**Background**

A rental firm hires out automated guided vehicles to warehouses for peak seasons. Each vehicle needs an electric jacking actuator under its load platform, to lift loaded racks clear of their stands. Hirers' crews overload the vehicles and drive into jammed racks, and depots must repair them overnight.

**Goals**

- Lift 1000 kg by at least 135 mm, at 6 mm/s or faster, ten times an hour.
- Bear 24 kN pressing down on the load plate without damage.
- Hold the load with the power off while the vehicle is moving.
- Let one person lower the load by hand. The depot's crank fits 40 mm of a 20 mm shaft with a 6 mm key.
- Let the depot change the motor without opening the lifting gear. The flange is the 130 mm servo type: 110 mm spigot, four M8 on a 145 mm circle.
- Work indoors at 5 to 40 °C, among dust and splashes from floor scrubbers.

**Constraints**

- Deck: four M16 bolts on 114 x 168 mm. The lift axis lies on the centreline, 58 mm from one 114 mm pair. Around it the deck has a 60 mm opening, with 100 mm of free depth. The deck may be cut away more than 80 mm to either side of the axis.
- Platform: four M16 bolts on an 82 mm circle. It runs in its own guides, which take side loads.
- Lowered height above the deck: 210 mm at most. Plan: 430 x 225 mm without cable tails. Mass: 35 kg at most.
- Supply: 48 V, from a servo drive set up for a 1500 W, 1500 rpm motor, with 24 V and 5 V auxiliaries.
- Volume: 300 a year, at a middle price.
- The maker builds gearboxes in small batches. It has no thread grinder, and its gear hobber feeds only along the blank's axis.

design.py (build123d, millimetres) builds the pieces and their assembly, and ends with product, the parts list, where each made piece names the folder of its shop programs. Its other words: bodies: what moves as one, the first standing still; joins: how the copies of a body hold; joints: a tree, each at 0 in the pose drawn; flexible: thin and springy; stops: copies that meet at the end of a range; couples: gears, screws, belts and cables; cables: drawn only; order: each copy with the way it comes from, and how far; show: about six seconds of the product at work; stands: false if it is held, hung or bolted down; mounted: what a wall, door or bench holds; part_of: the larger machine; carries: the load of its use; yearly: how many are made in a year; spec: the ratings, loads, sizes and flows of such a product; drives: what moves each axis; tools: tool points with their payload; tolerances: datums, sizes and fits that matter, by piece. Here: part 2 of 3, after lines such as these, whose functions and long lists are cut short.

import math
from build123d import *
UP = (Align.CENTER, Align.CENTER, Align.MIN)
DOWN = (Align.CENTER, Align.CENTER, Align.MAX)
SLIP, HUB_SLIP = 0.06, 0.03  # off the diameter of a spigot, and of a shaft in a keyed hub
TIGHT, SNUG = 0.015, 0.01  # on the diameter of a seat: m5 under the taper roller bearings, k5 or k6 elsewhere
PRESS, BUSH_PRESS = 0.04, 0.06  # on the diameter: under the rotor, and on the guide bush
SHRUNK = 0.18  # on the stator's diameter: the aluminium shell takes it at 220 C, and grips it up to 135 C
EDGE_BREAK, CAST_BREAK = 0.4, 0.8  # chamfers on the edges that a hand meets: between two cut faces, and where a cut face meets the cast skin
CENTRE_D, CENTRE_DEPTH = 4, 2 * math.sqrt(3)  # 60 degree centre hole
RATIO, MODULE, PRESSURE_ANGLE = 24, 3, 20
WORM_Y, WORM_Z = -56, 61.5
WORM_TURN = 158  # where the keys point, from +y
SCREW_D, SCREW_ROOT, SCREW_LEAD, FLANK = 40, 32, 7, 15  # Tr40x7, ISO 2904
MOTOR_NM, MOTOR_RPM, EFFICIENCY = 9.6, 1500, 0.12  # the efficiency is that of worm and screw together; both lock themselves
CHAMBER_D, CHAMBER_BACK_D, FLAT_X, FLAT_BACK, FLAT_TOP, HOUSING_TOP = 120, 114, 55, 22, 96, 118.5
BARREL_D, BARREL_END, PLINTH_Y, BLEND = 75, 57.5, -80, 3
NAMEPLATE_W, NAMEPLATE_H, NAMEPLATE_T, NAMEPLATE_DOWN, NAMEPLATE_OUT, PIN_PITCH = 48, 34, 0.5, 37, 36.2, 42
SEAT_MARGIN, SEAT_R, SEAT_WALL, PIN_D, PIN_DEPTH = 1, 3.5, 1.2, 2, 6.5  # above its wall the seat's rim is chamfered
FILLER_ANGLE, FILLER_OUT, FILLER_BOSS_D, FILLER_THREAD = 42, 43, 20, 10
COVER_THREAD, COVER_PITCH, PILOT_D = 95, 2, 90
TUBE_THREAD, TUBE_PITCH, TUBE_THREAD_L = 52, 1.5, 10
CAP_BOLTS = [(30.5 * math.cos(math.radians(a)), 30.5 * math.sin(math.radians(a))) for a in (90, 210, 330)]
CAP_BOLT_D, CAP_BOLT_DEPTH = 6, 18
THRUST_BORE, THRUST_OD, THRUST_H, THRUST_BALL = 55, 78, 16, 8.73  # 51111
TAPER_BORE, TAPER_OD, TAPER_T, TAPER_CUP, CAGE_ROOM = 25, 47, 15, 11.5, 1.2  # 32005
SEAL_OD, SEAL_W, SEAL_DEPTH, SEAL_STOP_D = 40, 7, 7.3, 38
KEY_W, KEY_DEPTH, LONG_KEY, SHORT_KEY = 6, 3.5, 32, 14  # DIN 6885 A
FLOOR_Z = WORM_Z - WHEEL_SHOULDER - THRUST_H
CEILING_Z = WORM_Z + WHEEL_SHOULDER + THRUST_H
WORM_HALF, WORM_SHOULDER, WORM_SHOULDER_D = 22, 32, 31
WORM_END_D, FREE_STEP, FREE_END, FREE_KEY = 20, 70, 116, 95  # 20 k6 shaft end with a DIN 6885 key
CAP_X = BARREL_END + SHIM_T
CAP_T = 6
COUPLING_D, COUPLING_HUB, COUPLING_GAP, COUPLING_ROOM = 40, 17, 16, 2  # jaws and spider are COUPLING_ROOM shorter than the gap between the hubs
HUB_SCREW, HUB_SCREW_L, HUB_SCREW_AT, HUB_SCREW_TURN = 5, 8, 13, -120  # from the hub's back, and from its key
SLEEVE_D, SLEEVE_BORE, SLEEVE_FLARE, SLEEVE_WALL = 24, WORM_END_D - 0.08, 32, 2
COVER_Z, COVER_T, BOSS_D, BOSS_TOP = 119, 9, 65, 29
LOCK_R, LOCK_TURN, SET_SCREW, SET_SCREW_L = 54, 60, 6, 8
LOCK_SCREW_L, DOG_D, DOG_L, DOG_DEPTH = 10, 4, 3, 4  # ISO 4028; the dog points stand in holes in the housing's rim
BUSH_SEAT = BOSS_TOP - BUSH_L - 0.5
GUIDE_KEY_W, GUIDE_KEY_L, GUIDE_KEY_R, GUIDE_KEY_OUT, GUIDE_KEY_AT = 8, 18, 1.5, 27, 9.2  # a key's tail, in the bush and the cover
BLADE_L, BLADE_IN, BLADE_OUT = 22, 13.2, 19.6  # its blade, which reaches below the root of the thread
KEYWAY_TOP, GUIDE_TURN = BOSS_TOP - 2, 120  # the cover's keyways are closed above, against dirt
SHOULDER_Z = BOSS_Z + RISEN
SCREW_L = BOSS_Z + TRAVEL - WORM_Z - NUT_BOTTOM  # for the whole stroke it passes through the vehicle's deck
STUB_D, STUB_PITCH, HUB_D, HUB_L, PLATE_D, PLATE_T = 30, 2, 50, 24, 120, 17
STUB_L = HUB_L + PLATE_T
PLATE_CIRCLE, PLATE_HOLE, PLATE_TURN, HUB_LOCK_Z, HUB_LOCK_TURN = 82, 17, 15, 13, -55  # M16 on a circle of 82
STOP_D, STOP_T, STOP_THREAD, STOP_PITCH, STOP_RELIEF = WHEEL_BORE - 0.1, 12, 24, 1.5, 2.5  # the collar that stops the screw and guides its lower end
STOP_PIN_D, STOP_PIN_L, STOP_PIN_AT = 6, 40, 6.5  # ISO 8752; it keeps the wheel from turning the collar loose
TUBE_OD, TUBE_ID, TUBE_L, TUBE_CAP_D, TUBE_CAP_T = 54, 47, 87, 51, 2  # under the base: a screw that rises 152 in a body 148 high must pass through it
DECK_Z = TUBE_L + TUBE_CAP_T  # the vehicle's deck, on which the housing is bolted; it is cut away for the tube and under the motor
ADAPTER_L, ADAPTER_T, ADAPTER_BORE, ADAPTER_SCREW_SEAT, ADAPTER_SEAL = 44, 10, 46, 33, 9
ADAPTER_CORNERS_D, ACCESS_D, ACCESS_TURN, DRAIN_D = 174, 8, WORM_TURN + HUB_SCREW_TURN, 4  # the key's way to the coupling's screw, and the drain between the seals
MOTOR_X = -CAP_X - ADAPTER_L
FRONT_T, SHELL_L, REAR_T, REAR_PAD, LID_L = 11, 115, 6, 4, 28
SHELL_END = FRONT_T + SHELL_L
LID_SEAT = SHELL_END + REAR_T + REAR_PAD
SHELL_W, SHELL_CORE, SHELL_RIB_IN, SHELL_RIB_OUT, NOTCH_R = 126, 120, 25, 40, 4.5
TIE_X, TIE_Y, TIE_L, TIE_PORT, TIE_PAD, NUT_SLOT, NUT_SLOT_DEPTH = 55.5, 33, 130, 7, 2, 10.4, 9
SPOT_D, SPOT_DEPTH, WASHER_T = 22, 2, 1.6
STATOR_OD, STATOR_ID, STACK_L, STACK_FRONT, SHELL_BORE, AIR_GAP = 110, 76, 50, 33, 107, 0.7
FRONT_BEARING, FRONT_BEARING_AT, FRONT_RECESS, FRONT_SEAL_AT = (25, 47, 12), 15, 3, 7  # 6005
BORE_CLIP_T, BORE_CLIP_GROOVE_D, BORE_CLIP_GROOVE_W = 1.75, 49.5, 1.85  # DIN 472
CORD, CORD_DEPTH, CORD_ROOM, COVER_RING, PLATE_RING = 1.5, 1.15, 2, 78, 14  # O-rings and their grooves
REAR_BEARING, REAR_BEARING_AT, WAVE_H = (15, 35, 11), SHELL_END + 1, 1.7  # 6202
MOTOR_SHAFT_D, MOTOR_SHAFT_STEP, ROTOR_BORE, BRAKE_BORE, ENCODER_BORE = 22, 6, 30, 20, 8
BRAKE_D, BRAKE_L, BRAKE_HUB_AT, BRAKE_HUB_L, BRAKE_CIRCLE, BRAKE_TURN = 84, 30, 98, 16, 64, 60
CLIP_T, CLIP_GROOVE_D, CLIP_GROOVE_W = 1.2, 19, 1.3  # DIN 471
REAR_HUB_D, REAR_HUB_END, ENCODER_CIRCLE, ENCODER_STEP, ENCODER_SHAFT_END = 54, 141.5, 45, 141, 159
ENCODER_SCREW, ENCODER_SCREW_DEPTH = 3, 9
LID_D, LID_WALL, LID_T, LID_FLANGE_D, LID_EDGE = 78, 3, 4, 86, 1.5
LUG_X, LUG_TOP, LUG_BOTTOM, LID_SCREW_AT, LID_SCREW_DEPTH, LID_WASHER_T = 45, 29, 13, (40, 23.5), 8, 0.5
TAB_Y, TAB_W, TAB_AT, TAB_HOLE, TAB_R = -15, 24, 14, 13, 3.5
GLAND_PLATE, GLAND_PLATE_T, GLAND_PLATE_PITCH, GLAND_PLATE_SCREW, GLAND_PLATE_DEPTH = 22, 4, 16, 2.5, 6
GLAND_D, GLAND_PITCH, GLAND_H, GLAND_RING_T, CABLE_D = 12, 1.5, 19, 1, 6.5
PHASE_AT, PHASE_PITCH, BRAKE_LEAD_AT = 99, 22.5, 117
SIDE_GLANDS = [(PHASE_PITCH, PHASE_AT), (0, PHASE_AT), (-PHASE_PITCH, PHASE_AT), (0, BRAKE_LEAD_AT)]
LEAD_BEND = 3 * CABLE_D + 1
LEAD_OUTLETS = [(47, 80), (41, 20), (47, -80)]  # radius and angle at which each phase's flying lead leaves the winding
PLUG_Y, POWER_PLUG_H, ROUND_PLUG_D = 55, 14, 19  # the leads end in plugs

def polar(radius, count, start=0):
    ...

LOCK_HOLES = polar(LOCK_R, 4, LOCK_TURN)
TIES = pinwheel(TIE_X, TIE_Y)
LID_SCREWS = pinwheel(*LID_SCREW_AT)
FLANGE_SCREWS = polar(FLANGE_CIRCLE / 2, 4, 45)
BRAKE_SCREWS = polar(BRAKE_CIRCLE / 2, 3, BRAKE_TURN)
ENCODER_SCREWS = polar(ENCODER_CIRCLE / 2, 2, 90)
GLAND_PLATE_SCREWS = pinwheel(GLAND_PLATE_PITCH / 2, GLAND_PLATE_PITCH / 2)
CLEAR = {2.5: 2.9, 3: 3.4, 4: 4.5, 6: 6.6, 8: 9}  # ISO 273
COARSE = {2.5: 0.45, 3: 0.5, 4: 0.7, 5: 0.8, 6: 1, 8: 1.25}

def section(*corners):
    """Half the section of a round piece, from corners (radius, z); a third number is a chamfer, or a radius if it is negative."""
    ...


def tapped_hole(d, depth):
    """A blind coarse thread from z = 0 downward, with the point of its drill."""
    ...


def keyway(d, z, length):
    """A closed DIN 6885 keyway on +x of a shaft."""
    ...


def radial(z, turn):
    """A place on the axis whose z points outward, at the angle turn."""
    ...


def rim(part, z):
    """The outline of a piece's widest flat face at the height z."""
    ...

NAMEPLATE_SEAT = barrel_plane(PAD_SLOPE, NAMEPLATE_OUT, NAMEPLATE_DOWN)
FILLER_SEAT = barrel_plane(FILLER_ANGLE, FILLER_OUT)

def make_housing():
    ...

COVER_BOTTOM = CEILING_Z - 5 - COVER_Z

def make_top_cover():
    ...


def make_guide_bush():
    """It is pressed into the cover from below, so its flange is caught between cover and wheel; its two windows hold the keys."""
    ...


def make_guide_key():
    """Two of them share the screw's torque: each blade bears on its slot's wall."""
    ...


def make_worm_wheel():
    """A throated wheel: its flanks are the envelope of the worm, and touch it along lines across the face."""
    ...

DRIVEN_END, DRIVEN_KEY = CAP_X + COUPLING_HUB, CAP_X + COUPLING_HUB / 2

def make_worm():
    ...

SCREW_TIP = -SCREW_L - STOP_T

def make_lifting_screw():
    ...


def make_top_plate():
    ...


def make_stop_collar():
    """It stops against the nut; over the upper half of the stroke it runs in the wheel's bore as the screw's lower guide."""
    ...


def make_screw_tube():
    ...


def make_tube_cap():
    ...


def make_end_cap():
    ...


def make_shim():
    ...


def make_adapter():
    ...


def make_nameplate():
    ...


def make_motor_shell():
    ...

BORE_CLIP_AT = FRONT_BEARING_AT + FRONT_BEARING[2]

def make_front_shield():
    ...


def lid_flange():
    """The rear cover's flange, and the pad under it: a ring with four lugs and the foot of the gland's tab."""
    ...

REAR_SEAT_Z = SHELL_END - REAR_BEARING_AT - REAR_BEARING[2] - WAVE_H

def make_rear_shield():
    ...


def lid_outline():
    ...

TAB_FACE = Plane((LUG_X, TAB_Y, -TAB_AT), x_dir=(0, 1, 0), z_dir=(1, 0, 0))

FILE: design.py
def make_rear_cover():
    with BuildPart() as cover:  # milled, so without the draft of a die casting
        extrude(lid_outline(), amount=LID_L, dir=(0, 0, -1))
        fillet(cover.faces().sort_by(Axis.Z)[0].edges(), LID_EDGE)
        extrude(lid_flange(), amount=LID_T, dir=(0, 0, -1))
        chamfer(rim(cover, 0), EDGE_BREAK)
        Cylinder(LID_D / 2 - LID_WALL, LID_L - LID_WALL, align=DOWN, mode=Mode.SUBTRACT)
        with Locations(*LID_SCREWS):
            Hole(CLEAR[3] / 2, LID_T)
        with Locations(TAB_FACE):
            Cylinder(TAB_HOLE / 2, LUG_X / 2, align=DOWN, mode=Mode.SUBTRACT)
            Cylinder(PLATE_RING / 2 + CORD, CORD_DEPTH, align=DOWN, mode=Mode.SUBTRACT)
            with Locations(*GLAND_PLATE_SCREWS):
                add(tapped_hole(GLAND_PLATE_SCREW, GLAND_PLATE_DEPTH), mode=Mode.SUBTRACT)
    return cover.part


def gland_plate_outline():
    with BuildSketch() as outline:
        RectangleRounded(GLAND_PLATE, GLAND_PLATE, 3)
    return outline.sketch


def make_gland_plate():
    with BuildPart() as plate:
        extrude(gland_plate_outline(), amount=GLAND_PLATE_T)
        Hole(GLAND_D / 2)
        with Locations(*GLAND_PLATE_SCREWS):
            Hole(CLEAR[GLAND_PLATE_SCREW] / 2)
    return plate.part


SHAFT_TIP, SHAFT_COLLAR_D = COUPLING_HUB - MOTOR_SHAFT_STEP, 33
SHAFT_KEY, BRAKE_KEY = COUPLING_HUB / 2 - MOTOR_SHAFT_STEP, -BRAKE_HUB_AT - BRAKE_HUB_L / 2
CLIP_Z = -BRAKE_HUB_AT - BRAKE_HUB_L
SHAFT_FRONT = [((MOTOR_SHAFT_D - HUB_SLIP) / 2, SHAFT_TIP, 0.8), ((MOTOR_SHAFT_D - HUB_SLIP) / 2, -MOTOR_SHAFT_STEP), ((FRONT_BEARING[0] + SNUG) / 2, -MOTOR_SHAFT_STEP, 0.5),
               ((FRONT_BEARING[0] + SNUG) / 2, -BORE_CLIP_AT), (FRONT_BEARING[0] / 2 + 2.5, -BORE_CLIP_AT, 0.3), (FRONT_BEARING[0] / 2 + 2.5, -BORE_CLIP_AT - 2),
               (SHAFT_COLLAR_D / 2, -BORE_CLIP_AT - 2, 0.3), (SHAFT_COLLAR_D / 2, -STACK_FRONT)]
SHAFT_REAR = [((ENCODER_BORE - SNUG) / 2, -ENCODER_SHAFT_END, 0.5), ((ENCODER_BORE - SNUG) / 2, -ENCODER_STEP), ((REAR_BEARING[0] + SNUG) / 2, -ENCODER_STEP, 0.8), ((REAR_BEARING[0] + SNUG) / 2, -REAR_BEARING_AT),
              ((BRAKE_BORE - HUB_SLIP) / 2, -REAR_BEARING_AT, 0.5), ((BRAKE_BORE - HUB_SLIP) / 2, -BRAKE_HUB_AT), (BRAKE_BORE / 2 + 3, -BRAKE_HUB_AT, 0.5), (BRAKE_BORE / 2 + 3, -STACK_FRONT - STACK_L - 2),
              ((ROTOR_BORE + PRESS) / 2, -STACK_FRONT - STACK_L - 2, 1), ((ROTOR_BORE + PRESS) / 2, -STACK_FRONT)]


def make_motor_shaft():
    with BuildPart() as shaft:
        revolve(section((0, SHAFT_TIP - CENTRE_DEPTH), (CENTRE_D / 2, SHAFT_TIP), *SHAFT_FRONT, *SHAFT_REAR[::-1], (CENTRE_D / 2, -ENCODER_SHAFT_END), (0, CENTRE_DEPTH - ENCODER_SHAFT_END)), Axis.Z)
        revolve(ring(CLIP_GROOVE_D, BRAKE_BORE + 1, CLIP_Z - CLIP_GROOVE_W, CLIP_Z), Axis.Z, mode=Mode.SUBTRACT)
        add([keyway(MOTOR_SHAFT_D, SHAFT_KEY, SHORT_KEY), keyway(BRAKE_BORE, BRAKE_KEY, SHORT_KEY)], mode=Mode.SUBTRACT)
    return shaft.part


# ---------------------------------------------------------------- Bought parts


def ring(bore, outside, low, high):
    return section((bore / 2, low), (outside / 2, low), (outside / 2, high), (bore / 2, high))


def keyed_bore(d):
    """A hub's bore with its DIN 6885 keyway on +x."""
    with BuildSketch() as bore:
        Circle(d / 2)
        Rectangle(d / 2 + 2.8, KEY_W, align=(Align.MIN, Align.CENTER))
    return bore.sketch


def hexagon(across_flats, low, high, rounded):
    """A hexagon whose upper corners are turned off."""
    with BuildPart() as body:
        revolve(section((0, low), (0.578 * across_flats, low), (0.578 * across_flats, high, rounded), (0, high)), Axis.Z)
        with BuildSketch(Plane.XY.offset(low)):
            RegularPolygon(across_flats / 2, 6, major_radius=False)
        extrude(amount=high - low, mode=Mode.INTERSECT)
    return body.part


def socket_screw(outline, top, across_flats, depth):
    with BuildPart() as screw:
        revolve(section(*outline), Axis.Z)
        with BuildSketch(Plane.XY.offset(top)):
            RegularPolygon(across_flats / 2, 6, major_radius=False)
        extrude(amount=-depth, mode=Mode.SUBTRACT)
    return screw.part


def make_cap_screw(d, length):
    head, key = {2.5: (4.5, 2), 3: (5.5, 2.5), 4: (7, 3), 6: (10, 5), 8: (13, 6)}[d]
    return socket_screw([(0, -length), (d / 2, -length, d / 10), (d / 2, 0), (head / 2, 0), (head / 2, d, d / 12), (0, d)], d, key, 0.55 * d)


def make_set_screw(d, length):
    return socket_screw([(0, -length), (d / 2, -length, min(0.12 * d, 0.6)), (d / 2, 0), (0, 0)], 0, d / 2, 0.4 * length)


def make_lock_screw():
    dog = (DOG_D - 0.1) / 2
    return socket_screw([(0, -LOCK_SCREW_L), (dog, -LOCK_SCREW_L, 0.3), (dog, DOG_L - LOCK_SCREW_L), (SET_SCREW / 2, DOG_L - LOCK_SCREW_L, 0.5), (SET_SCREW / 2, 0), (0, 0)], 0, 3, 3)


def make_stop_pin():
    with BuildPart() as pin:
        with Locations((0, 0, -STOP_PIN_L / 2)):
            Cylinder(STOP_PIN_D / 2, STOP_PIN_L)
            chamfer(pin.edges().filter_by(GeomType.CIRCLE), 1.3, 0.6)
            Cylinder(STOP_PIN_D / 2 - 1.2, STOP_PIN_L, mode=Mode.SUBTRACT)
        with Locations((0, -STOP_PIN_D / 2, -STOP_PIN_L / 2)):
            Box(0.72, STOP_PIN_D, STOP_PIN_L, mode=Mode.SUBTRACT)
    return pin.part


def make_o_ring(bore):
    with BuildPart() as o_ring:
        Torus((bore + CORD) / 2, CORD / 2)
    return o_ring.part


def make_filler_plug():
    return socket_screw([(0, -8), (5, -8, 0.7), (5, -1.5), (4.2, -1.5), (4.2, 0), (7, 0), (7, 3, 0.5), (0, 3)], 3, 5, 5)


def make_cap_bolt():
    with BuildPart() as bolt:
        add(hexagon(10, 0, 4, 0.6))
        revolve(section((0, -16), (CAP_BOLT_D / 2, -16, 0.6), (CAP_BOLT_D / 2, 0), (0, 0)), Axis.Z)
    return bolt.part


def make_tie_nut():
    with BuildPart() as nut:
        add(hexagon(10, 0, 5.2, 0.6))
        Hole(3)
    return nut.part


def make_ring(bore, outside, width):
    with BuildPart() as washer:
        revolve(ring(bore, outside, 0, width), Axis.Z)
    return washer.part


def make_spring_washer():
    with BuildPart() as washer:
        revolve(ring(6.8, 11.8, 0, WASHER_T), Axis.Z)
        with Locations(Location((5.9, 0, WASHER_T / 2), (30, 0, 0))):  # the slanting split
            Box(5.9, 0.4, 4 * WASHER_T, mode=Mode.SUBTRACT)
    return washer.part


def make_circlip():
    r = CLIP_GROOVE_D / 2
    with BuildPart() as clip:
        with BuildSketch():
            with Locations((-0.5, 0)):
                Circle(r + 2.1)
            with Locations(*polar(r + 2, 1, 14), *polar(r + 2, 1, -14)):
                Circle(2)
                Circle(1, mode=Mode.SUBTRACT)
            Circle(r, mode=Mode.SUBTRACT)
            Rectangle(2 * r, 2, align=(Align.MIN, Align.CENTER), mode=Mode.SUBTRACT)
        extrude(amount=-CLIP_T)
    return clip.part


def make_bore_circlip():
    r = BORE_CLIP_GROOVE_D / 2
    with BuildPart() as clip:
        with BuildSketch():
            Circle(r)
            with Locations((0.9, 0)):
                Circle(r - 3.5, mode=Mode.SUBTRACT)
            with Locations(*polar(r - 3.5, 1, 17), *polar(r - 3.5, 1, -17)):
                Circle(2.9)
                Circle(1.25, mode=Mode.SUBTRACT)
            Rectangle(2 * r, 7.3, align=(Align.MIN, Align.CENTER), mode=Mode.SUBTRACT)
        extrude(amount=-BORE_CLIP_T)
    return clip.part


def make_drive_pin():
    with BuildPart() as pin:
        revolve(section((0, -5), (PIN_D / 2, -5, 0.3), (PIN_D / 2, 0), (1.75, 0), (1.75, 1.2, -1.1), (0, 1.2)), Axis.Z)
    return pin.part


def make_key(length):
    with BuildPart() as key:
        with BuildSketch():
            SlotOverall(length, KEY_W)
        extrude(amount=KEY_W)
        chamfer(key.faces().filter_by(Axis.Z).edges(), 0.3)
    return key.part


def make_inner_ring(bore, outside, width):
    with BuildPart() as inner:
        revolve(ring(bore, bore + 0.32 * (outside - bore), 0, width), Axis.Z)
        with Locations((0, 0, width / 2)):  # the raceway
            Torus((bore + outside) / 4, 0.14 * (outside - bore) + 0.03, mode=Mode.SUBTRACT)
    return inner.part


def make_outer_ring(bore, outside, width):
    """With its balls and seals."""
    inner = (bore + 0.32 * (outside - bore)) / 2 + 0.05
    lip = outside / 2 - 0.14 * (outside - bore)
    with BuildPart() as outer:
        revolve(section((inner, 0.3), (lip, 0.3), (lip, 0), (outside / 2, 0, 0.5), (outside / 2, width, 0.5), (lip, width), (lip, width - 0.3), (inner, width - 0.3)), Axis.Z)
        with Locations((0, 0, width / 2)):
            Torus((bore + outside) / 4, 0.14 * (outside - bore))
    return outer.part


TAPER_ROLLER, TAPER_ROLLERS, TAPER_ANGLE, TAPER_LEAN, TAPER_APEX, TAPER_REACH = 5.2, 19, 16, 14, -65.17, 74.43


def make_taper_cup():
    slope = math.tan(math.radians(TAPER_ANGLE))
    with BuildPart() as cup:
        revolve(section((0.04 - TAPER_APEX * slope, 0), (TAPER_OD / 2, 0, -0.6), (TAPER_OD / 2, TAPER_CUP), (0.04 + (TAPER_CUP - TAPER_APEX) * slope, TAPER_CUP)), Axis.Z)
    return cup.part


def make_taper_cone():
    half = math.radians(TAPER_ANGLE - TAPER_LEAN)
    long, low, high = 0.68 * TAPER_T, 0.13 * TAPER_T, 0.81 * TAPER_T
    r_low, r_high = [(z - TAPER_APEX) * math.tan(math.radians(TAPER_LEAN) - half) + 0.05 for z in (low, high)]
    with BuildPart() as cone:
        with PolarLocations(0, TAPER_ROLLERS), Locations(Pos(0, 0, TAPER_APEX) * Rot(0, TAPER_LEAN, 0) * Pos(0, 0, TAPER_REACH)):
            Cone((TAPER_REACH - long / 2) * math.tan(half), (TAPER_REACH + long / 2) * math.tan(half), long)
        revolve(section((TAPER_BORE / 2, 0), (r_low + 0.12 * TAPER_ROLLER, 0), (r_low + 0.12 * TAPER_ROLLER, low), (r_low, low), (r_high, high), (r_high + 0.35 * TAPER_ROLLER, high),
                        (r_high + 0.35 * TAPER_ROLLER, TAPER_T), (TAPER_BORE / 2, TAPER_T, -0.6)), Axis.Z)
    return cone.part


def make_thrust_washer(bore, outside):
    t = (THRUST_H - 0.55 * THRUST_BALL) / 2
    with BuildPart() as washer:
        revolve(section((bore / 2, 0, -0.6), (outside / 2, 0, -0.6), (outside / 2, t), (bore / 2, t)), Axis.Z)
        with Locations((0, 0, THRUST_H / 2 + 0.02 * THRUST_BALL - 0.02)):
            Torus((THRUST_BORE + THRUST_OD) / 4, 0.52 * THRUST_BALL, mode=Mode.SUBTRACT)
    return washer.part


def make_thrust_balls():
    circle = (THRUST_BORE + THRUST_OD) / 2
    with BuildPart() as balls:
        revolve(ring(circle - 1.16 * THRUST_BALL, circle + 1.16 * THRUST_BALL, -1.5, 1.5), Axis.Z)
        with PolarLocations(circle / 2, 21):
            Sphere(THRUST_BALL / 2)
    return balls.part


def make_shaft_seal():
    """The air side lies on z = 0."""
    r, room = TAPER_BORE / 2, (SEAL_OD - TAPER_BORE) / 2
    case = [(0.93, 0), (1, 0.1), (1, 0.9), (0.93, 1), (0.76, 1), (0.72, 0.95), (0.72, 0.28)]
    lips = [(0.3, 0.28), (0.25, 0.42), (0.3, 0.56), (0.4, 0.62), (0.36, 0.88), (0.3, 0.95), (0.23, 0.95), (0, 0.72), (0.2, 0.28), (0.2, 0.18), (0, 0.1), (0, 0.04), (0.22, 0)]
    with BuildPart() as seal:
        revolve(section(*[(r + a * room, b * SEAL_W) for a, b in case], *[(r + a * SEAL_W, b * SEAL_W) for a, b in lips]), Axis.Z)
    return seal.part


def make_wave_washer():
    t = 0.4
    wave = lambda r: Edge.make_spline([(x, y, (WAVE_H - t) / 2 * (1 + math.cos(3 * math.atan2(y, x)))) for x, y in polar(r, 36)], periodic=True)
    with BuildPart() as washer:
        extrude(Face.make_surface_from_curves(wave(14.5), wave(17.3)), amount=t, dir=(0, 0, 1))
    return washer.part


def make_shaft_sleeve():
    """A push-on protector with a rib over the key; z = 0 is the shaft's end."""
    mouth, flare = FREE_STEP - FREE_END - 1, FREE_STEP - FREE_END + 5
    with BuildPart() as sleeve:
        revolve(section((0, SLEEVE_WALL), (SLEEVE_D / 2, SLEEVE_WALL, -1.5), (SLEEVE_D / 2, flare), (SLEEVE_FLARE / 2, mouth + 1), (SLEEVE_FLARE / 2, mouth), (0, mouth)), Axis.Z)
        with BuildSketch(Plane.XY.offset(mouth)):
            RectangleRounded(WORM_END_D / 2 + 4.5, KEY_W + 3, 1, align=(Align.MIN, Align.CENTER))
        extrude(amount=1 - mouth)
        revolve(section((0, mouth), (SLEEVE_FLARE / 2 - 1.5, mouth), (SLEEVE_BORE / 2, flare), (SLEEVE_BORE / 2, 0), (5, 0), (5, SLEEVE_WALL), (0, SLEEVE_WALL)), Axis.Z, mode=Mode.SUBTRACT)
        extrude(keyed_bore(SLEEVE_BORE), amount=mouth, mode=Mode.SUBTRACT)
    return sleeve.part


def coupling_jaws(start, sweep_angle):
    """Three sectors of the coupling's rim."""
    corner = lambda a: (COUPLING_D * math.cos(math.radians(a)), COUPLING_D * math.sin(math.radians(a)))
    with BuildSketch() as jaws:
        with PolarLocations(0, 3, start_angle=start):
            Polygon((0, 0), corner(-sweep_angle / 2), corner(sweep_angle / 2), align=None)
        Circle(COUPLING_D / 2, mode=Mode.INTERSECT)
        Circle(MOTOR_SHAFT_D / 2 + 2, mode=Mode.SUBTRACT)
    return jaws.sketch


def make_coupling_hub(bore, jaws_at, screw_at):
    with BuildPart() as hub:
        revolve(section((bore / 2, 0, 0.5), (COUPLING_D / 2, 0, 0.5), (COUPLING_D / 2, COUPLING_HUB), (bore / 2, COUPLING_HUB)), Axis.Z)
        with BuildSketch(Plane.XY.offset(COUPLING_HUB)):
            add(coupling_jaws(jaws_at, 32))
        extrude(amount=COUPLING_GAP - COUPLING_ROOM)
        chamfer(hub.edges().group_by(Axis.Z)[-1].filter_by(GeomType.LINE), 1.2)  # the jaws' lead-in
        extrude(keyed_bore(bore), amount=COUPLING_HUB, mode=Mode.SUBTRACT)
        with Locations(radial(HUB_SCREW_AT, screw_at)):
            Cylinder(HUB_SCREW / 2, COUPLING_D, align=UP, mode=Mode.SUBTRACT)
    return hub.part


def make_coupling_spider():
    """Soft pips keep it in the middle of the gap."""
    width = COUPLING_GAP - COUPLING_ROOM
    with BuildPart() as spider:
        revolve(ring(16, MOTOR_SHAFT_D + 4, 0, width), Axis.Z)
        for start in (30, 90):
            extrude(coupling_jaws(start, 28), amount=width, dir=(0, 0, 1))
        with Locations((0, 0, width / 2)), PolarLocations(COUPLING_D / 2 - 3, 3, start_angle=30):
            Cylinder(0.8, width + 1.2)
    return spider.part


SLOTS, POLES, TOOTH_W, YOKE_R, SHOE_R, END_WINDING = 12, 10, 9, 49.5, STATOR_ID / 2 + 2, 8


def make_stator():
    with BuildPart() as stack:
        with BuildSketch():
            Circle(SHOE_R)
            with PolarLocations(SHOE_R, SLOTS, start_angle=180 / SLOTS):
                Rectangle(8, 2.5, mode=Mode.SUBTRACT)
            with PolarLocations(SHOE_R + 5, SLOTS):
                Rectangle(14, TOOTH_W)
            Circle(STATOR_ID / 2, mode=Mode.SUBTRACT)
        extrude(amount=-STACK_L)
        revolve(ring(2 * YOKE_R, STATOR_OD + SHRUNK, -STACK_L, 0), Axis.Z)
    return stack.part


def make_windings():
    """Twelve coils, the ring that connects them, and the insulated outlets of the three flying leads."""
    leads = STACK_FRONT - PHASE_AT
    with BuildPart() as coil:
        with BuildSketch(Plane.YZ.offset(SHOE_R + 0.5)), Locations((0, -STACK_L / 2)):
            RectangleRounded(2 * TOOTH_W, STACK_L + 2 * END_WINDING, 7)
            Rectangle(TOOTH_W, STACK_L, mode=Mode.SUBTRACT)
        extrude(amount=YOKE_R - SHOE_R - 1.5)
    with BuildPart() as windings:
        with PolarLocations(0, SLOTS):
            add(coil.part)
        revolve(ring(2 * SHOE_R, 2 * YOKE_R, -2.5 - STACK_L - END_WINDING, 0.5 - STACK_L - END_WINDING), Axis.Z)
        for r, turn in LEAD_OUTLETS:
            with Locations(Rot(0, 0, turn) * Pos(r, math.copysign(2, turn), leads - 3.5)):
                Box(CABLE_D + 0.5, 4, 3.5 - leads - STACK_L - END_WINDING - 1, align=UP)
    return windings.part


ROTOR_CORE_R = STATOR_ID / 2 - AIR_GAP - 3.3


def make_rotor():
    """A laminated core with lightening holes under ten magnets."""
    with BuildPart() as rotor:
        with BuildSketch():
            Circle(STATOR_ID / 2 - AIR_GAP)
            with PolarLocations(ROTOR_CORE_R + 3, POLES):
                Rectangle(6, 2.5, mode=Mode.SUBTRACT)
            with PolarLocations((ROTOR_CORE_R + ROTOR_BORE / 2) / 2 - 1, POLES):
                Circle(3.5, mode=Mode.SUBTRACT)
            Circle(ROTOR_BORE / 2, mode=Mode.SUBTRACT)
        extrude(amount=-STACK_L)
    return rotor.part


BRAKE_DISC, BRAKE_DISC_D, BRAKE_HUB_D, BRAKE_HUB_FLATS = (21, 26), 66, 40, 36  # disc and body pass over the rear bearing


def make_brake_body():
    """Coil body on z = 0, armature, and the end plate on three spacers; the phase leads pass between its lugs."""
    bore, spacers = BRAKE_HUB_D / 2 + 1, polar(BRAKE_D / 2 - 4.5, 3, BRAKE_TURN)
    with BuildPart() as brake:
        revolve(section((bore, 0), (BRAKE_D / 2, 0, 0.5), (BRAKE_D / 2, 15.5), (BRAKE_D / 2 - 1, 15.5), (BRAKE_D / 2 - 1, 16), (BRAKE_D / 2, 16), (BRAKE_D / 2, BRAKE_DISC[0]), (bore, BRAKE_DISC[0])), Axis.Z)
        with BuildSketch(Plane.XY.offset(BRAKE_DISC[1])):
            Circle(BRAKE_DISC_D / 2 + 1)
            with PolarLocations(BRAKE_DISC_D / 2, 3, start_angle=BRAKE_TURN):
                SlotOverall(16, 8)
            Circle(bore, mode=Mode.SUBTRACT)
        extrude(amount=BRAKE_L - BRAKE_DISC[1])
        with Locations((0, 0, BRAKE_DISC[0])), Locations(*spacers):
            Cylinder(2.8, BRAKE_DISC[1] - BRAKE_DISC[0], align=UP)
        with Locations(*BRAKE_SCREWS):
            Cylinder(2, 9, align=UP, mode=Mode.SUBTRACT)
    return brake.part


def make_brake_disc():
    """It floats along its hub."""
    with BuildPart() as disc:
        with BuildSketch(Plane.XY.offset(BRAKE_DISC[0] + 0.05)):
            Circle(BRAKE_DISC_D / 2)
            RegularPolygon((BRAKE_HUB_FLATS + SLIP) / 2, 6, major_radius=False, mode=Mode.SUBTRACT)
        extrude(amount=BRAKE_DISC[1] - BRAKE_DISC[0] - 0.1)
    return disc.part


def make_brake_hub():
    with BuildPart() as hub:
        revolve(section((0, 0), (BRAKE_HUB_D / 2, 0), (BRAKE_HUB_D / 2, -BRAKE_HUB_L, 3), (0, -BRAKE_HUB_L)), Axis.Z)
        with BuildSketch():
            RegularPolygon(BRAKE_HUB_FLATS / 2, 6, major_radius=False)
            add(keyed_bore(BRAKE_BORE), mode=Mode.SUBTRACT)
        extrude(amount=-BRAKE_HUB_L, mode=Mode.INTERSECT)
    return hub.part


# The encoder, from the end of the rear shield's hub
ENCODER_D, ENCODER_FRONT, ENCODER_L, ENCODER_SOCKET_X = 38, 2.3, 13, 20
ENCODER_JOURNAL, ENCODER_COLLAR_D, ENCODER_HUB_END, ENCODER_LOCK_AT, ENCODER_LOCK_L = 12, 16, 18.5, 15.7, 4
TETHER_T, TETHER_CRANK = 0.3, 1


def make_encoder_tether():
    """A spring plate with two cranked, slotted feet: it keeps the encoder from turning, and lets it follow the shaft."""
    r, low = ENCODER_D / 2, -TETHER_CRANK - TETHER_T
    with BuildPart() as tether:
        revolve(ring(ENCODER_D - 12, ENCODER_D - 1, low, -TETHER_CRANK), Axis.Z)
        with BuildSketch(Plane.YZ):
            Polygon((r - 3, -TETHER_CRANK), (r - TETHER_T, -TETHER_CRANK), (r - TETHER_T, 0), (r + 7.5, 0), (r + 7.5, -TETHER_T), (r, -TETHER_T), (r, low), (r - 3, low), align=None)
            mirror(about=Plane.YZ)
        extrude(amount=4.5, both=True)
        with BuildSketch(), Locations(*ENCODER_SCREWS):
            SlotCenterToCenter(1.5, CLEAR[ENCODER_SCREW])
        extrude(amount=-TETHER_T, mode=Mode.SUBTRACT)
    return tether.part


def make_encoder_body():
    """It rides on its own bearings on the hub."""
    bore = ENCODER_JOURNAL / 2 + 0.03
    with BuildPart() as body:
        with Locations((ENCODER_SOCKET_X, TAB_Y, REAR_HUB_END - LID_SEAT - TAB_AT)):  # the keyed plug in its socket
            Box(6, 8, 8, align=(Align.MAX, Align.CENTER, Align.CENTER))
        revolve(section((bore, -ENCODER_FRONT), (ENCODER_D / 2, -ENCODER_FRONT), (ENCODER_D / 2, -ENCODER_L), (ENCODER_D / 2 - 1.5, -ENCODER_L), (ENCODER_D / 2 - 1.5, -8), (bore, -8)), Axis.Z)
        with Locations((0, 0, -ENCODER_FRONT)), PolarLocations(ENCODER_D / 2 - 3.5, 2):  # where the tether is riveted on
            Cylinder(2, ENCODER_FRONT - TETHER_CRANK - TETHER_T, align=UP)
    return body.part


def make_encoder_hub():
    """It slides on the shaft, and is locked once the tether is screwed down."""
    bore, journal, collar = ENCODER_BORE / 2, ENCODER_JOURNAL / 2, ENCODER_COLLAR_D / 2
    with BuildPart() as hub:
        revolve(section((bore, -1.2, 0.3), (collar, -1.2), (collar, 0.05 - ENCODER_FRONT), (journal, 0.05 - ENCODER_FRONT), (journal, -8.05), (collar, -8.05), (collar, -8.6), (16, -8.6), (16, -9.6), (collar, -9.6),
                        (collar, -ENCODER_HUB_END, 0.3), (bore, -ENCODER_HUB_END)), Axis.Z)
        with Locations(radial(-ENCODER_LOCK_AT, 180)):
            Cylinder(ENCODER_SCREW / 2, ENCODER_COLLAR_D, align=UP, mode=Mode.SUBTRACT)
    return hub.part


def make_encoder_board():
    with BuildPart() as board:
        revolve(ring(ENCODER_COLLAR_D + 1, ENCODER_D - 3, 0, 1.6), Axis.Z)
        with Locations((0, 0, 1.6)), PolarLocations(12.5, 3):
            Box(5, 8, 1.2, align=UP)
    return board.part


def make_gland_body():
    with BuildPart() as body:
        add(hexagon(14, 0, 4.6, 0.7))
        revolve(section((0, -6), (GLAND_D / 2, -6, 0.7), (GLAND_D / 2, 0.5), (5.8, 0.5), (5.8, 12.5), (0, 12.5)), Axis.Z)
        revolve(section((0, -6), (CABLE_D / 2 + 0.4, -6), (CABLE_D / 2 + 0.4, 4.6), (4.55, 4.6), (4.55, 12.5), (0, 12.5)), Axis.Z, mode=Mode.SUBTRACT)
    return body.part


def make_gland_seal():
    with BuildPart() as seal:
        revolve(section((CABLE_D / 2, 4.6), (4.5, 4.6), (4.5, 13.3), (CABLE_D / 2 + 0.6, 17.6), (CABLE_D / 2, 17.6)), Axis.Z)
    return seal.part


def make_gland_nut():
    with BuildPart() as nut:
        add(hexagon(14, 5.6, 12.2, 0.7))
        revolve(section((0, 6), (6.7, 6), (6.7, 14.5, -4), (4.5, GLAND_H), (0, GLAND_H)), Axis.Z)
        revolve(section((0, 5), (5.85, 5), (5.85, 12.7), (4.55, 13.4), (CABLE_D / 2 + 0.7, 17.6), (CABLE_D / 2 + 0.7, GLAND_H), (0, GLAND_H)), Axis.Z, mode=Mode.SUBTRACT)
    return nut.part


POWER_PLUG_PITCH, POWER_PLUG_L = 14, 19


def make_power_plug():
    """The leads enter on z = 0; two cut corners key the nose."""
    with BuildPart() as plug:
        with BuildSketch():
            RectangleRounded(3 * POWER_PLUG_PITCH, POWER_PLUG_H, 2)
        extrude(amount=POWER_PLUG_L)
        with BuildSketch(Plane.XY.offset(POWER_PLUG_L)) as nose:
            Rectangle(3 * POWER_PLUG_PITCH - 4, POWER_PLUG_H - 4)
            chamfer(nose.vertices().group_by(Axis.X)[-1], 2.5)
            with GridLocations(POWER_PLUG_PITCH - 2, 0, 3, 1):
                Circle(2.5, mode=Mode.SUBTRACT)
        extrude(amount=8)
    return plug.part


def make_round_plug(contacts):
    """The cable enters on z = 0; a groove keys the nose."""
    with BuildPart() as plug:
        revolve(section((0, 0), (5.5, 0), (5.5, 8), (7.5, 12), (7.5, 24), (ROUND_PLUG_D / 2, 24), (ROUND_PLUG_D / 2, 35, 0.5), (6.5, 35), (6.5, 39), (0, 39)), Axis.Z)
        with Locations((0, 0, 39)):
            with PolarLocations(4.6, contacts):
                Hole(0.55, 3)
            with Locations((0, 6.5)):
                Hole(0.9, 3)
    return plug.part


# ---------------------------------------------------------------- Places

DECK = Pos(0, 0, DECK_Z)
AXIS_Z = DECK_Z + WORM_Z

def on_worm(x, y=0, z=0, facing=1, turn=0):
    """On the worm's axis, or y and z off it; the piece's z points along facing * x, and its x along +y, turned about +x."""
    return Location(Plane((x, WORM_Y + y, AXIS_Z + z), x_dir=(0, math.cos(math.radians(turn)), math.sin(math.radians(turn))), z_dir=(facing, 0, 0)))


def on_motor(back, y=0, z=0, facing=1, turn=0):
    return on_worm(MOTOR_X - back, y, z, facing, turn)


def on_screw(z, facing=1, turn=0):
    return DECK * Pos(0, 0, z) * Rot(0, 0, turn) * Rot(0 if facing > 0 else 180, 0, 0)


def across(z, turn, out=0):
    """The piece's z points away from the screw's axis, from the radius out."""
    return DECK * radial(z, turn) * Pos(0, 0, out)


def outward(x, y, z):
    """The piece's z points along +y."""
    return Location(Plane((x, y, z), x_dir=(1, 0, 0), z_dir=(0, 1, 0)))


def in_keyway(x, floor):
    return on_worm(x, turn=WORM_TURN) * Location((floor, 0, 0), (0, 90, 0))


GLAND_PLATE_AT = on_motor(LID_SEAT) * Location(TAB_FACE)
GLAND_SEATS = [(MOTOR_X - at, WORM_Y + SHELL_W / 2, AXIS_Z + z) for z, at in SIDE_GLANDS] + [(MOTOR_X - LID_SEAT - TAB_AT, WORM_Y + LUG_X + GLAND_PLATE_T, AXIS_Z + TAB_Y)]
GLANDS = [outward(*seat) * Location((0, 0, GLAND_RING_T), (0, 0, 30)) for seat in GLAND_SEATS]
POWER_PLUG_AT = (MOTOR_X - PHASE_AT, PLUG_Y, AXIS_Z)
BRAKE_PLUG_AT = (MOTOR_X - BRAKE_LEAD_AT, PLUG_Y - 15, AXIS_Z)
ENCODER_PLUG_AT = (GLAND_SEATS[4][0], PLUG_Y - 28, GLAND_SEATS[4][2])
THRUSTS = [(FLOOR_Z, 1), (CEILING_Z, -1)]
TAPERS = [on_worm(side * (WORM_SHOULDER + TAPER_T), facing=-side) for side in (1, -1)]
SCREW_END_Z, TIE_SEAT = SHOULDER_Z - SCREW_L, SHELL_END + REAR_T - TIE_PAD
WORM_HUB_AT, MOTOR_HUB_AT = on_worm(-CAP_X, facing=-1, turn=WORM_TURN), on_motor(MOTOR_SHAFT_STEP, turn=WORM_TURN)
HUB_SCREWS = [hub * radial(HUB_SCREW_AT, turn) * Pos(0, 0, (bore - HUB_SLIP) / 2 + HUB_SCREW_L) for hub, bore, turn in ((WORM_HUB_AT, WORM_END_D, -HUB_SCREW_TURN), (MOTOR_HUB_AT, MOTOR_SHAFT_D, HUB_SCREW_TURN))]

if __name__ == "__main__":
    shim, seal, pin, cap_bolt, tie_nut, guide_key = make_shim(), make_shaft_seal(), make_drive_pin(), make_cap_bolt(), make_tie_nut(), make_guide_key()
    set_screw, hub_screw, lock_screw = make_set_screw(SET_SCREW, SET_SCREW_L), make_set_screw(HUB_SCREW, HUB_SCREW_L), make_lock_screw()
    housing_washer, shaft_washer, balls = make_thrust_washer(THRUST_BORE + 2, THRUST_OD), make_thrust_washer(THRUST_BORE, THRUST_OD - 0.2), make_thrust_balls()
    cup, cone, short_key, washer = make_taper_cup(), make_taper_cone(), make_key(SHORT_KEY), make_ring(8.4, 16, WASHER_T)
    gland_body, gland_seal, gland_nut, gland_ring = make_gland_body(), make_gland_seal(), make_gland_nut(), make_ring(GLAND_D, 16, GLAND_RING_T + 0.2)
    adapter_screw, flange_screw, tie_screw, brake_screw = make_cap_screw(6, 45), make_cap_screw(8, 20), make_cap_screw(6, TIE_L), make_cap_screw(4, 16)
    cover_screw, encoder_screw, plate_screw = make_cap_screw(3, 10), make_cap_screw(3, 6), make_cap_screw(2.5, 8)
    tie_washer, spring_washer, cover_washer = make_ring(6.4, 12, WASHER_T), make_spring_washer(), make_ring(3.2, 7, LID_WASHER_T)
    assembly = Compound(children=[
        DECK * make_housing(),  # Housing-1
        on_screw(COVER_Z, turn=GUIDE_TURN) * make_top_cover(),  # Top cover-1
        *[on_screw(HOUSING_TOP + LOCK_SCREW_L - DOG_L) * Pos(x, y) * lock_screw for x, y in LOCK_HOLES],  # Lock screw
        on_screw(COVER_Z + BUSH_SEAT, turn=GUIDE_TURN) * make_guide_bush(),  # Guide bush-1
        *[across(COVER_Z + BUSH_SEAT + GUIDE_KEY_AT, GUIDE_TURN + a, BLADE_IN) * guide_key for a in (0, 180)],  # Guide key
        on_screw(WORM_Z) * make_worm_wheel(),  # Worm wheel-1
        *[on_screw(z, side) * housing_washer for z, side in THRUSTS],  # Thrust bearing housing washer
        *[on_screw(z + side * THRUST_H / 2) * balls for z, side in THRUSTS],  # Thrust bearing balls
        *[on_screw(z + side * THRUST_H, -side) * shaft_washer for z, side in THRUSTS],  # Thrust bearing shaft washer
        on_screw(SHOULDER_Z, turn=GUIDE_TURN) * make_lifting_screw(),  # Lifting screw-1
        on_screw(SHOULDER_Z, turn=PLATE_TURN) * make_top_plate(),  # Top plate-1
        *[across(SHOULDER_Z + HUB_LOCK_Z, PLATE_TURN + HUB_LOCK_TURN + a, STUB_D / 2 + SET_SCREW_L) * set_screw for a in (0, 180)],  # Set screw
        on_screw(SCREW_END_Z, -1, GUIDE_TURN) * make_stop_collar(),  # Stop collar-1
        across(SCREW_END_Z - STOP_PIN_AT, GUIDE_TURN + 90, STOP_PIN_L / 2) * make_stop_pin(),  # Stop pin-1
        on_screw(0) * make_screw_tube(),  # Screw tube-1
        on_screw(-TUBE_L, -1) * make_tube_cap(),  # Tube cap-1
        on_worm(0, turn=WORM_TURN) * make_worm(),  # Worm-1
        *[place * cup for place in TAPERS],  # Worm bearing outer ring
        *[place * cone for place in TAPERS],  # Worm bearing inner ring
        *[on_worm(x) * shim for x in (BARREL_END, -CAP_X)],  # Shim
        on_worm(CAP_X) * make_end_cap(),  # End cap-1
        *[on_worm(CAP_X + CAP_T, y, z, turn=30) * cap_bolt for y, z in CAP_BOLTS],  # Cap bolt
        on_worm(CAP_X + CAP_T - SEAL_DEPTH + SEAL_W, facing=-1) * seal,  # Shaft seal-1
        on_worm(ADAPTER_SEAL - SEAL_W - CAP_X) * seal,  # Shaft seal-2
        on_motor(FRONT_SEAL_AT + SEAL_W) * seal,  # Shaft seal-3
        in_keyway(FREE_KEY, WORM_END_D / 2 - KEY_DEPTH) * make_key(LONG_KEY),  # Shaft key-1
        on_worm(FREE_END, turn=WORM_TURN) * make_shaft_sleeve(),  # Shaft sleeve-1
        DECK * Location(FILLER_SEAT) * make_ring(10, 14, 1),  # Sealing ring-1
        DECK * Location(FILLER_SEAT.offset(1)) * make_filler_plug(),  # Filler plug-1
        DECK * Location(NAMEPLATE_SEAT) * make_nameplate(),  # Nameplate-1
        *[DECK * Location(NAMEPLATE_SEAT) * Pos(side * PIN_PITCH / 2, 0, NAMEPLATE_T) * pin for side in (-1, 1)],  # Drive pin
        on_worm(-CAP_X) * make_adapter(),  # Adapter-1
        *[on_worm(-CAP_X - ADAPTER_SCREW_SEAT, y, z, -1) * adapter_screw for y, z in CAP_BOLTS],  # Adapter screw
        on_worm(-CAP_X) * radial(-HUB_SCREW_AT, ACCESS_TURN) * Pos(0, 0, BARREL_D / 2 - 0.5) * make_set_screw(ACCESS_D, ACCESS_D),  # Access plug-1
        in_keyway(-DRIVEN_KEY, WORM_END_D / 2 - KEY_DEPTH) * short_key,  # Hub key-1
        in_keyway(MOTOR_X + SHAFT_KEY, MOTOR_SHAFT_D / 2 - KEY_DEPTH) * short_key,  # Hub key-2
        in_keyway(MOTOR_X + BRAKE_KEY, BRAKE_BORE / 2 - KEY_DEPTH) * short_key,  # Hub key-3
        WORM_HUB_AT * make_coupling_hub(WORM_END_D, 0, -HUB_SCREW_TURN),  # Coupling worm hub-1
        WORM_HUB_AT * Pos(0, 0, COUPLING_HUB + COUPLING_ROOM / 2) * make_coupling_spider(),  # Coupling spider-1
        MOTOR_HUB_AT * make_coupling_hub(MOTOR_SHAFT_D, 60, HUB_SCREW_TURN),  # Coupling motor hub-1
        *[place * hub_screw for place in HUB_SCREWS],  # Hub screw
        on_motor(0) * make_front_shield(),  # Front shield-1
        *[on_motor(FRONT_T - SPOT_DEPTH, y, z, -1) * washer for y, z in FLANGE_SCREWS],  # Flange washer
        *[on_motor(FRONT_T - SPOT_DEPTH + WASHER_T, y, z, -1) * flange_screw for y, z in FLANGE_SCREWS],  # Flange screw
        on_motor(FRONT_T) * make_motor_shell(),  # Motor shell-1
        on_motor(FRONT_T + CORD_ROOM / 2) * make_o_ring(STATOR_OD),  # Front O-ring-1
        on_motor(SHELL_END - CORD_ROOM / 2) * make_o_ring(SHELL_BORE),  # Rear O-ring-1
        on_motor(STACK_FRONT) * make_stator(),  # Stator-1
        on_motor(STACK_FRONT) * make_windings(),  # Stator windings-1
        on_motor(STACK_FRONT) * make_rotor(),  # Rotor-1
        on_motor(0, turn=WORM_TURN) * make_motor_shaft(),  # Motor shaft-1
        on_motor(FRONT_BEARING_AT, facing=-1) * make_inner_ring(*FRONT_BEARING),  # Front bearing inner ring-1
        on_motor(FRONT_BEARING_AT, facing=-1) * make_outer_ring(*FRONT_BEARING),  # Front bearing outer ring-1
        on_motor(BORE_CLIP_AT) * make_bore_circlip(),  # Bore circlip-1
        on_motor(REAR_BEARING_AT, facing=-1) * make_inner_ring(*REAR_BEARING),  # Rear bearing inner ring-1
        on_motor(REAR_BEARING_AT, facing=-1) * make_outer_ring(*REAR_BEARING),  # Rear bearing outer ring-1
        on_motor(SHELL_END - REAR_SEAT_Z) * make_wave_washer(),  # Wave washer-1
        on_motor(SHELL_END) * make_brake_body(),  # Brake body-1
        on_motor(SHELL_END, turn=WORM_TURN) * make_brake_disc(),  # Brake disc-1
        on_motor(BRAKE_HUB_AT, turn=WORM_TURN) * make_brake_hub(),  # Brake hub-1
        on_motor(-CLIP_Z) * make_circlip(),  # Circlip-1
        *[on_motor(LID_SEAT, y, z, -1) * brake_screw for y, z in BRAKE_SCREWS],  # Brake screw
        on_motor(SHELL_END) * make_rear_shield(),  # Rear shield-1
        *[on_motor(TIE_SEAT, y, z, -1) * tie_washer for y, z in TIES],  # Tie washer
        *[on_motor(TIE_SEAT + WASHER_T, y, z, -1) * spring_washer for y, z in TIES],  # Spring washer
        *[on_motor(TIE_SEAT + 2 * WASHER_T, y, z, -1) * tie_screw for y, z in TIES],  # Tie screw
        *[on_motor(NUT_SLOT_DEPTH, y, z, turn=90 * k) * tie_nut for k, (y, z) in enumerate(TIES)],  # Tie nut
        on_motor(REAR_HUB_END) * make_encoder_tether(),  # Encoder tether-1
        on_motor(REAR_HUB_END) * make_encoder_body(),  # Encoder body-1
        on_motor(REAR_HUB_END + ENCODER_L) * make_encoder_board(),  # Encoder board-1
        on_motor(REAR_HUB_END) * make_encoder_hub(),  # Encoder hub-1
        *[on_motor(REAR_HUB_END + TETHER_T, y, z, -1) * encoder_screw for y, z in ENCODER_SCREWS],  # Encoder screw
        on_motor(REAR_HUB_END) * radial(-ENCODER_LOCK_AT, 180) * Pos(0, 0, (ENCODER_BORE - SNUG) / 2 + ENCODER_LOCK_L) * make_set_screw(ENCODER_SCREW, ENCODER_LOCK_L),  # Encoder hub screw-1
        on_motor(LID_SEAT - CORD_DEPTH / 2) * make_o_ring(COVER_RING),  # Cover O-ring-1
        on_motor(LID_SEAT) * make_rear_cover(),  # Rear cover-1
        *[on_motor(LID_SEAT + LID_T, y, z, -1) * cover_washer for y, z in LID_SCREWS],  # Cover washer
        *[on_motor(LID_SEAT + LID_T + LID_WASHER_T, y, z, -1) * cover_screw for y, z in LID_SCREWS],  # Cover screw
        GLAND_PLATE_AT * Pos(0, 0, -CORD_DEPTH / 2) * make_o_ring(PLATE_RING),  # Plate O-ring-1
        GLAND_PLATE_AT * make_gland_plate(),  # Gland plate-1
        *[GLAND_PLATE_AT * Pos(x, y, GLAND_PLATE_T) * plate_screw for x, y in GLAND_PLATE_SCREWS],  # Gland plate screw
        *[outward(*seat) * Pos(0, 0, -0.1) * gland_ring for seat in GLAND_SEATS],  # Gland ring
        *[place * gland_body for place in GLANDS],  # Gland body
        *[place * gland_seal for place in GLANDS],  # Gland seal
        *[place * gland_nut for place in GLANDS],  # Gland dome nut
        outward(*POWER_PLUG_AT) * Rot(0, 0, 90) * make_power_plug(),  # Power plug-1
        outward(*BRAKE_PLUG_AT) * make_round_plug(2),  # Brake plug-1
        outward(*ENCODER_PLUG_AT) * make_round_plug(15),  # Encoder plug-1
    ])


# ---------------------------------------------------------------- The product


def copies(name, *numbers):
    return [f"{name}-{n}" for n in numbers or (1,)]


def put(names, way=None, travel=0, **more):
    return {"put": names, **({"from": way, "travel": travel} if way else {}), **more}


def thread(male, d, pitch, start, end):
    return {"male": male, "d": d, "pitch": pitch, "from": list(start), "to": list(end)}


def hub_thread(bore, turn):
    return thread(False, HUB_SCREW, COARSE[HUB_SCREW], *[(*polar(d / 2, 1, turn)[0], HUB_SCREW_AT) for d in (COUPLING_D, bore)])


def off_worm(turn):
    """The direction away from the worm's axis, from +y."""
    return [0, *polar(1, 1, turn)[0]]


def off_screw(turn, length=1):
    return [*polar(length, 1, turn)[0], 0]


def lead(finish, inside, gland, end):
    """A lead through a gland to its plug; inside the motor it passes points (y, z, heading) about the axis."""
    x, y, z = GLAND_SEATS[gland]
    way = [([x, WORM_Y + dy, AXIS_Z + dz], off_worm(heading)) for dy, dz, heading in inside] + [([x, y + GLAND_H + 2, z], Y), (list(end), Y)]
    return {"d": CABLE_D, "finish": finish, "through": [["frame", at, heading] for at, heading in way]}


def phase_way(r, turn, z):
    """A flying lead runs round the end of the winding, and sweeps out to its gland in one bend."""
    side, centre = math.copysign(1, turn), r + LEAD_BEND
    leaves = side * math.degrees(math.asin((abs(z) + LEAD_BEND) / centre))
    along = [turn] if abs(turn - leaves) < 2 else [turn, leaves]
    return [*[(*polar(r, 1, a)[0], a - side * 90) for a in along], (centre * math.cos(math.radians(leaves)), z, 0)]


def fits(*sizes):
    """Round fits about the piece's z: diameter, place along it, and band."""
    return [{"at": [0, d / 2, z], "size": band, "ra": 1.6} for d, z, band in sizes]


def faces(*places):
    """Plane faces that are held to 0.05, each by a point on it."""
    return [{"at": list(at), "place": 0.05} for at in places]


def gland(k):
    return [f"{name}-{k}" for name in ("Gland body", "Gland seal", "Gland dome nut")]


BLUE, BLACK = "#1d3590 paint", "black paint"
X, MINUS_X, Y, Z, MINUS_Z = [1, 0, 0], [-1, 0, 0], [0, 1, 0], [0, 0, 1], [0, 0, -1]
KEY_WAY = off_worm(WORM_TURN)
THRUST, TAPER = "thrust ball bearing 51111, 55 x 78 x 16", "taper roller bearing 32005, 25 x 47 x 15"
MOTOR = "frameless servo motor 110 x 50 with flying leads, 48 V, 38.5 A, 1500 W, 9.6 N m, 1500 rpm"
BRAKE = "spring-applied holding brake 10 N m, 24 V, 18 W, 84 x 30"  # the slim servo kind
ENCODER = "hollow-shaft incremental encoder 38 with its own bearings and tether, 2500 lines with commutation tracks, 5 V"
GLAND = "brass cable gland M12 x 1.5, cable 3 to 6.5 mm, IP68"
RATED_N = int(MOTOR_NM * RATIO * 2 * math.pi / SCREW_LEAD * EFFICIENCY) * 1000
PAYLOAD_KG = 1000

product = {
    "name": "AGV jacking lift actuator",
    "yearly": 300,
    "pieces": {
        "Housing": {"folder": "housing", "material": "cast iron", "finish": BLUE,
                    "threads": [thread(False, COVER_THREAD, COVER_PITCH, (0, 0, HOUSING_TOP), (0, 0, CEILING_Z + 5)), thread(False, TUBE_THREAD, TUBE_PITCH, (0, 0, 0), (0, 0, TUBE_THREAD_L))]},
        "Top cover": {"folder": "top_cover", "material": "cast iron", "finish": BLUE, "threads": [thread(True, COVER_THREAD, COVER_PITCH, (0, 0, COVER_BOTTOM + 10), (0, 0, -5))]},
        "End cap": {"folder": "end_cap", "material": "cast iron", "finish": BLUE},
        "Adapter": {"folder": "adapter", "material": "ductile iron", "finish": BLUE},
        "Shim": {"folder": "shim", "material": "steel DC01", "finish": BLUE},  # only its edge is painted
        "Worm": {"folder": "worm", "material": "steel C45", "finish": "ground steel"},
        "Worm wheel": {"folder": "worm_wheel", "material": "phosphor bronze", "finish": "bronze"},
        "Lifting screw": {"folder": "lifting_screw", "material": "steel C45", "finish": "bright steel",  # its lifting thread is phosphated dark
                          "threads": [thread(True, STUB_D, STUB_PITCH, (0, 0, STUB_L), (0, 0, 5)), thread(True, STOP_THREAD, STOP_PITCH, (0, 0, SCREW_TIP), (0, 0, -SCREW_L - STOP_RELIEF))]},
        "Top plate": {"folder": "top_plate", "material": "steel C45", "finish": "bright steel", "threads": [thread(False, STUB_D, STUB_PITCH, (0, 0, 0), (0, 0, STUB_L))]},
        "Guide bush": {"folder": "guide_bush", "material": "phosphor bronze", "finish": "bronze"},
        "Guide key": {"folder": "guide_key", "material": "phosphor bronze", "finish": "bronze"},
        "Stop collar": {"folder": "stop_collar", "material": "alloy steel 42CrMo4", "finish": "bright steel", "threads": [thread(False, STOP_THREAD, STOP_PITCH, (0, 0, 0), (0, 0, STOP_T))]},
        "Screw tube": {"folder": "screw_tube", "material": "mild steel S235", "finish": "blackened steel", "threads": [thread(True, TUBE_THREAD, TUBE_PITCH, (0, 0, TUBE_THREAD_L), (0, 0, 3))]},
        "Tube cap": {"folder": "tube_cap", "material": "mild steel S235", "finish": "blackened steel"},
        "Nameplate": {"folder": "nameplate", "material": "stainless steel 304", "finish": "stainless steel"},
        "Front shield": {"folder": "front_shield", "material": "aluminium 6061-T6", "finish": BLACK},
        "Motor shell": {"folder": "motor_shell", "material": "aluminium 6063-T6", "finish": BLACK},
        "Rear shield": {"folder": "rear_shield", "material": "aluminium 6061-T6", "finish": BLACK},
        "Rear cover": {"folder": "rear_cover", "material": "aluminium 6061-T6", "finish": BLACK},
        "Gland plate": {"folder": "gland_plate", "material": "aluminium 6061-T6", "finish": BLACK},
        "Motor shaft": {"folder": "motor_shaft", "material": "steel C45", "finish": "bright steel"},
        "Thrust bearing housing washer": {"bought": THRUST, "material": "bearing steel 100Cr6", "finish": "ground steel", "grams": 88.8},
        "Thrust bearing balls": {"bought": THRUST, "material": "bearing steel 100Cr6", "finish": "bright steel", "grams": 60},
        "Thrust bearing shaft washer": {"bought": THRUST, "material": "bearing steel 100Cr6", "finish": "ground steel", "grams": 91.2},
        "Worm bearing outer ring": {"bought": TAPER, "material": "bearing steel 100Cr6", "finish": "ground steel", "grams": 36},
        "Worm bearing inner ring": {"bought": TAPER, "material": "bearing steel 100Cr6", "finish": "ground steel", "grams": 74},
        "Front bearing inner ring": {"bought": "BEARING 6005"},
        "Front bearing outer ring": {"bought": "BEARING 6005"},
        "Bore circlip": {"bought": "bore circlip DIN 472 47 x 1.75, groove 49.5 x 1.85", "material": "spring steel", "finish": "blackened steel", "grams": 6.5, "flexible": True},
        "Rear bearing inner ring": {"bought": "BEARING 6202"},
        "Rear bearing outer ring": {"bought": "BEARING 6202"},
        "Wave washer": {"bought": "wave spring washer for bearing 6202, 34.6 x 29 x 0.4, 60 N", "material": "spring steel", "finish": "bright steel", "grams": 0.9, "flexible": True},
        "Shaft seal": {"bought": "rotary shaft seal 25 x 40 x 7, type AS, fkm", "material": "rubber FKM", "finish": "#8c4a32 rubber", "grams": 11.8},
        "Front O-ring": {"bought": f"ORING {STATOR_OD}x{CORD}"},
        "Rear O-ring": {"bought": f"ORING {SHELL_BORE}x{CORD}"},
        "Cover O-ring": {"bought": f"ORING {COVER_RING}x{CORD}"},
        "Plate O-ring": {"bought": f"ORING {PLATE_RING}x{CORD}"},
        "Shaft key": {"bought": "parallel key DIN6885 A 6 x 6 x 32, steel C45", "material": "steel C45", "finish": "bright steel", "grams": 8.7},
        "Hub key": {"bought": "parallel key DIN6885 A 6 x 6 x 14, steel C45", "material": "steel C45", "finish": "bright steel", "grams": 3.6},
        "Shaft sleeve": {"bought": "push-on protector for a keyed shaft end 20 x 46", "material": "LDPE", "finish": "#d9b61c plastic", "grams": 8},
        "Filler plug": {"bought": "screw plug DIN908 M10x1, steel, hexagon socket 5", "material": "mild steel S235", "finish": "zinc steel", "grams": 7.3, "threads": [thread(True, FILLER_THREAD, 1, (0, 0, -1.5), (0, 0, -8))]},
        "Sealing ring": {"bought": "flat sealing ring DIN 7603 10 x 14 x 1, copper, for M10", "material": "copper", "finish": "copper", "grams": 0.6},
        "Drive pin": {"bought": "grooved pin 2 x 5, round head, steel, ISO 8746", "material": "mild steel", "finish": "copper", "grams": 0.2},
        "Coupling worm hub": {"bought": "steel hub of a jaw coupling 40, keyed bore 20, with an M5 hole", "material": "steel C45", "finish": "blackened steel", "grams": 143, "threads": [hub_thread(WORM_END_D, -HUB_SCREW_TURN)]},
        "Coupling spider": {"bought": "spider of a jaw coupling 40, polyurethane 64 Shore D, 21 N m, 42 N m at most", "material": "TPU", "finish": "green plastic", "grams": 11},
        "Coupling motor hub": {"bought": "steel hub of a jaw coupling 40, keyed bore 22, with an M5 hole", "material": "steel C45", "finish": "blackened steel", "grams": 134, "threads": [hub_thread(MOTOR_SHAFT_D, HUB_SCREW_TURN)]},
        "Stator": {"bought": MOTOR, "material": "laminated silicon steel", "finish": "steel", "grams": 1260},
        "Stator windings": {"bought": MOTOR, "material": "copper", "finish": "copper", "grams": 670},
        "Rotor": {"bought": MOTOR, "material": "laminated steel with neodymium magnets", "finish": "nickel", "grams": 1215},
        "Brake body": {"bought": BRAKE, "material": "mild steel S235", "finish": "zinc steel", "grams": 760, "threads": [thread(False, 4, COARSE[4], (x, y, 0), (x, y, 9)) for x, y in BRAKE_SCREWS]},
        "Brake disc": {"bought": BRAKE, "material": "phenolic friction lining", "finish": "dark grey plastic", "grams": 25},
        "Brake hub": {"bought": "hub of a holding brake, 36 across flats, keyed bore 20", "material": "steel C45", "finish": "bright steel", "grams": 95},
        "Circlip": {"bought": "circlip DIN 471 20 x 1.2", "material": "spring steel", "finish": "blackened steel", "grams": 1.3, "flexible": True},
        "Encoder tether": {"bought": ENCODER, "material": "stainless spring steel 301", "finish": "stainless steel", "grams": 1.6},
        "Encoder body": {"bought": ENCODER, "material": "PBT-GF30", "finish": "dark grey plastic", "grams": 16},
        "Encoder board": {"bought": ENCODER, "material": "FR4", "finish": "green", "grams": 4},
        "Encoder hub": {"bought": ENCODER, "material": "brass hub, glass disc", "finish": "brass", "grams": 20,
                        "threads": [thread(False, ENCODER_SCREW, COARSE[ENCODER_SCREW], (-ENCODER_COLLAR_D / 2, 0, -ENCODER_LOCK_AT), (-ENCODER_BORE / 2, 0, -ENCODER_LOCK_AT))]},
        "Gland body": {"bought": GLAND, "material": "brass", "finish": "nickel-plated", "grams": 8.7, "threads": [thread(True, GLAND_D, GLAND_PITCH, (0, 0, 0), (0, 0, -6))]},
        "Gland seal": {"bought": GLAND, "material": "rubber", "finish": "black", "grams": 0.4},
        "Gland dome nut": {"bought": GLAND, "material": "brass", "finish": "nickel-plated", "grams": 5.7},
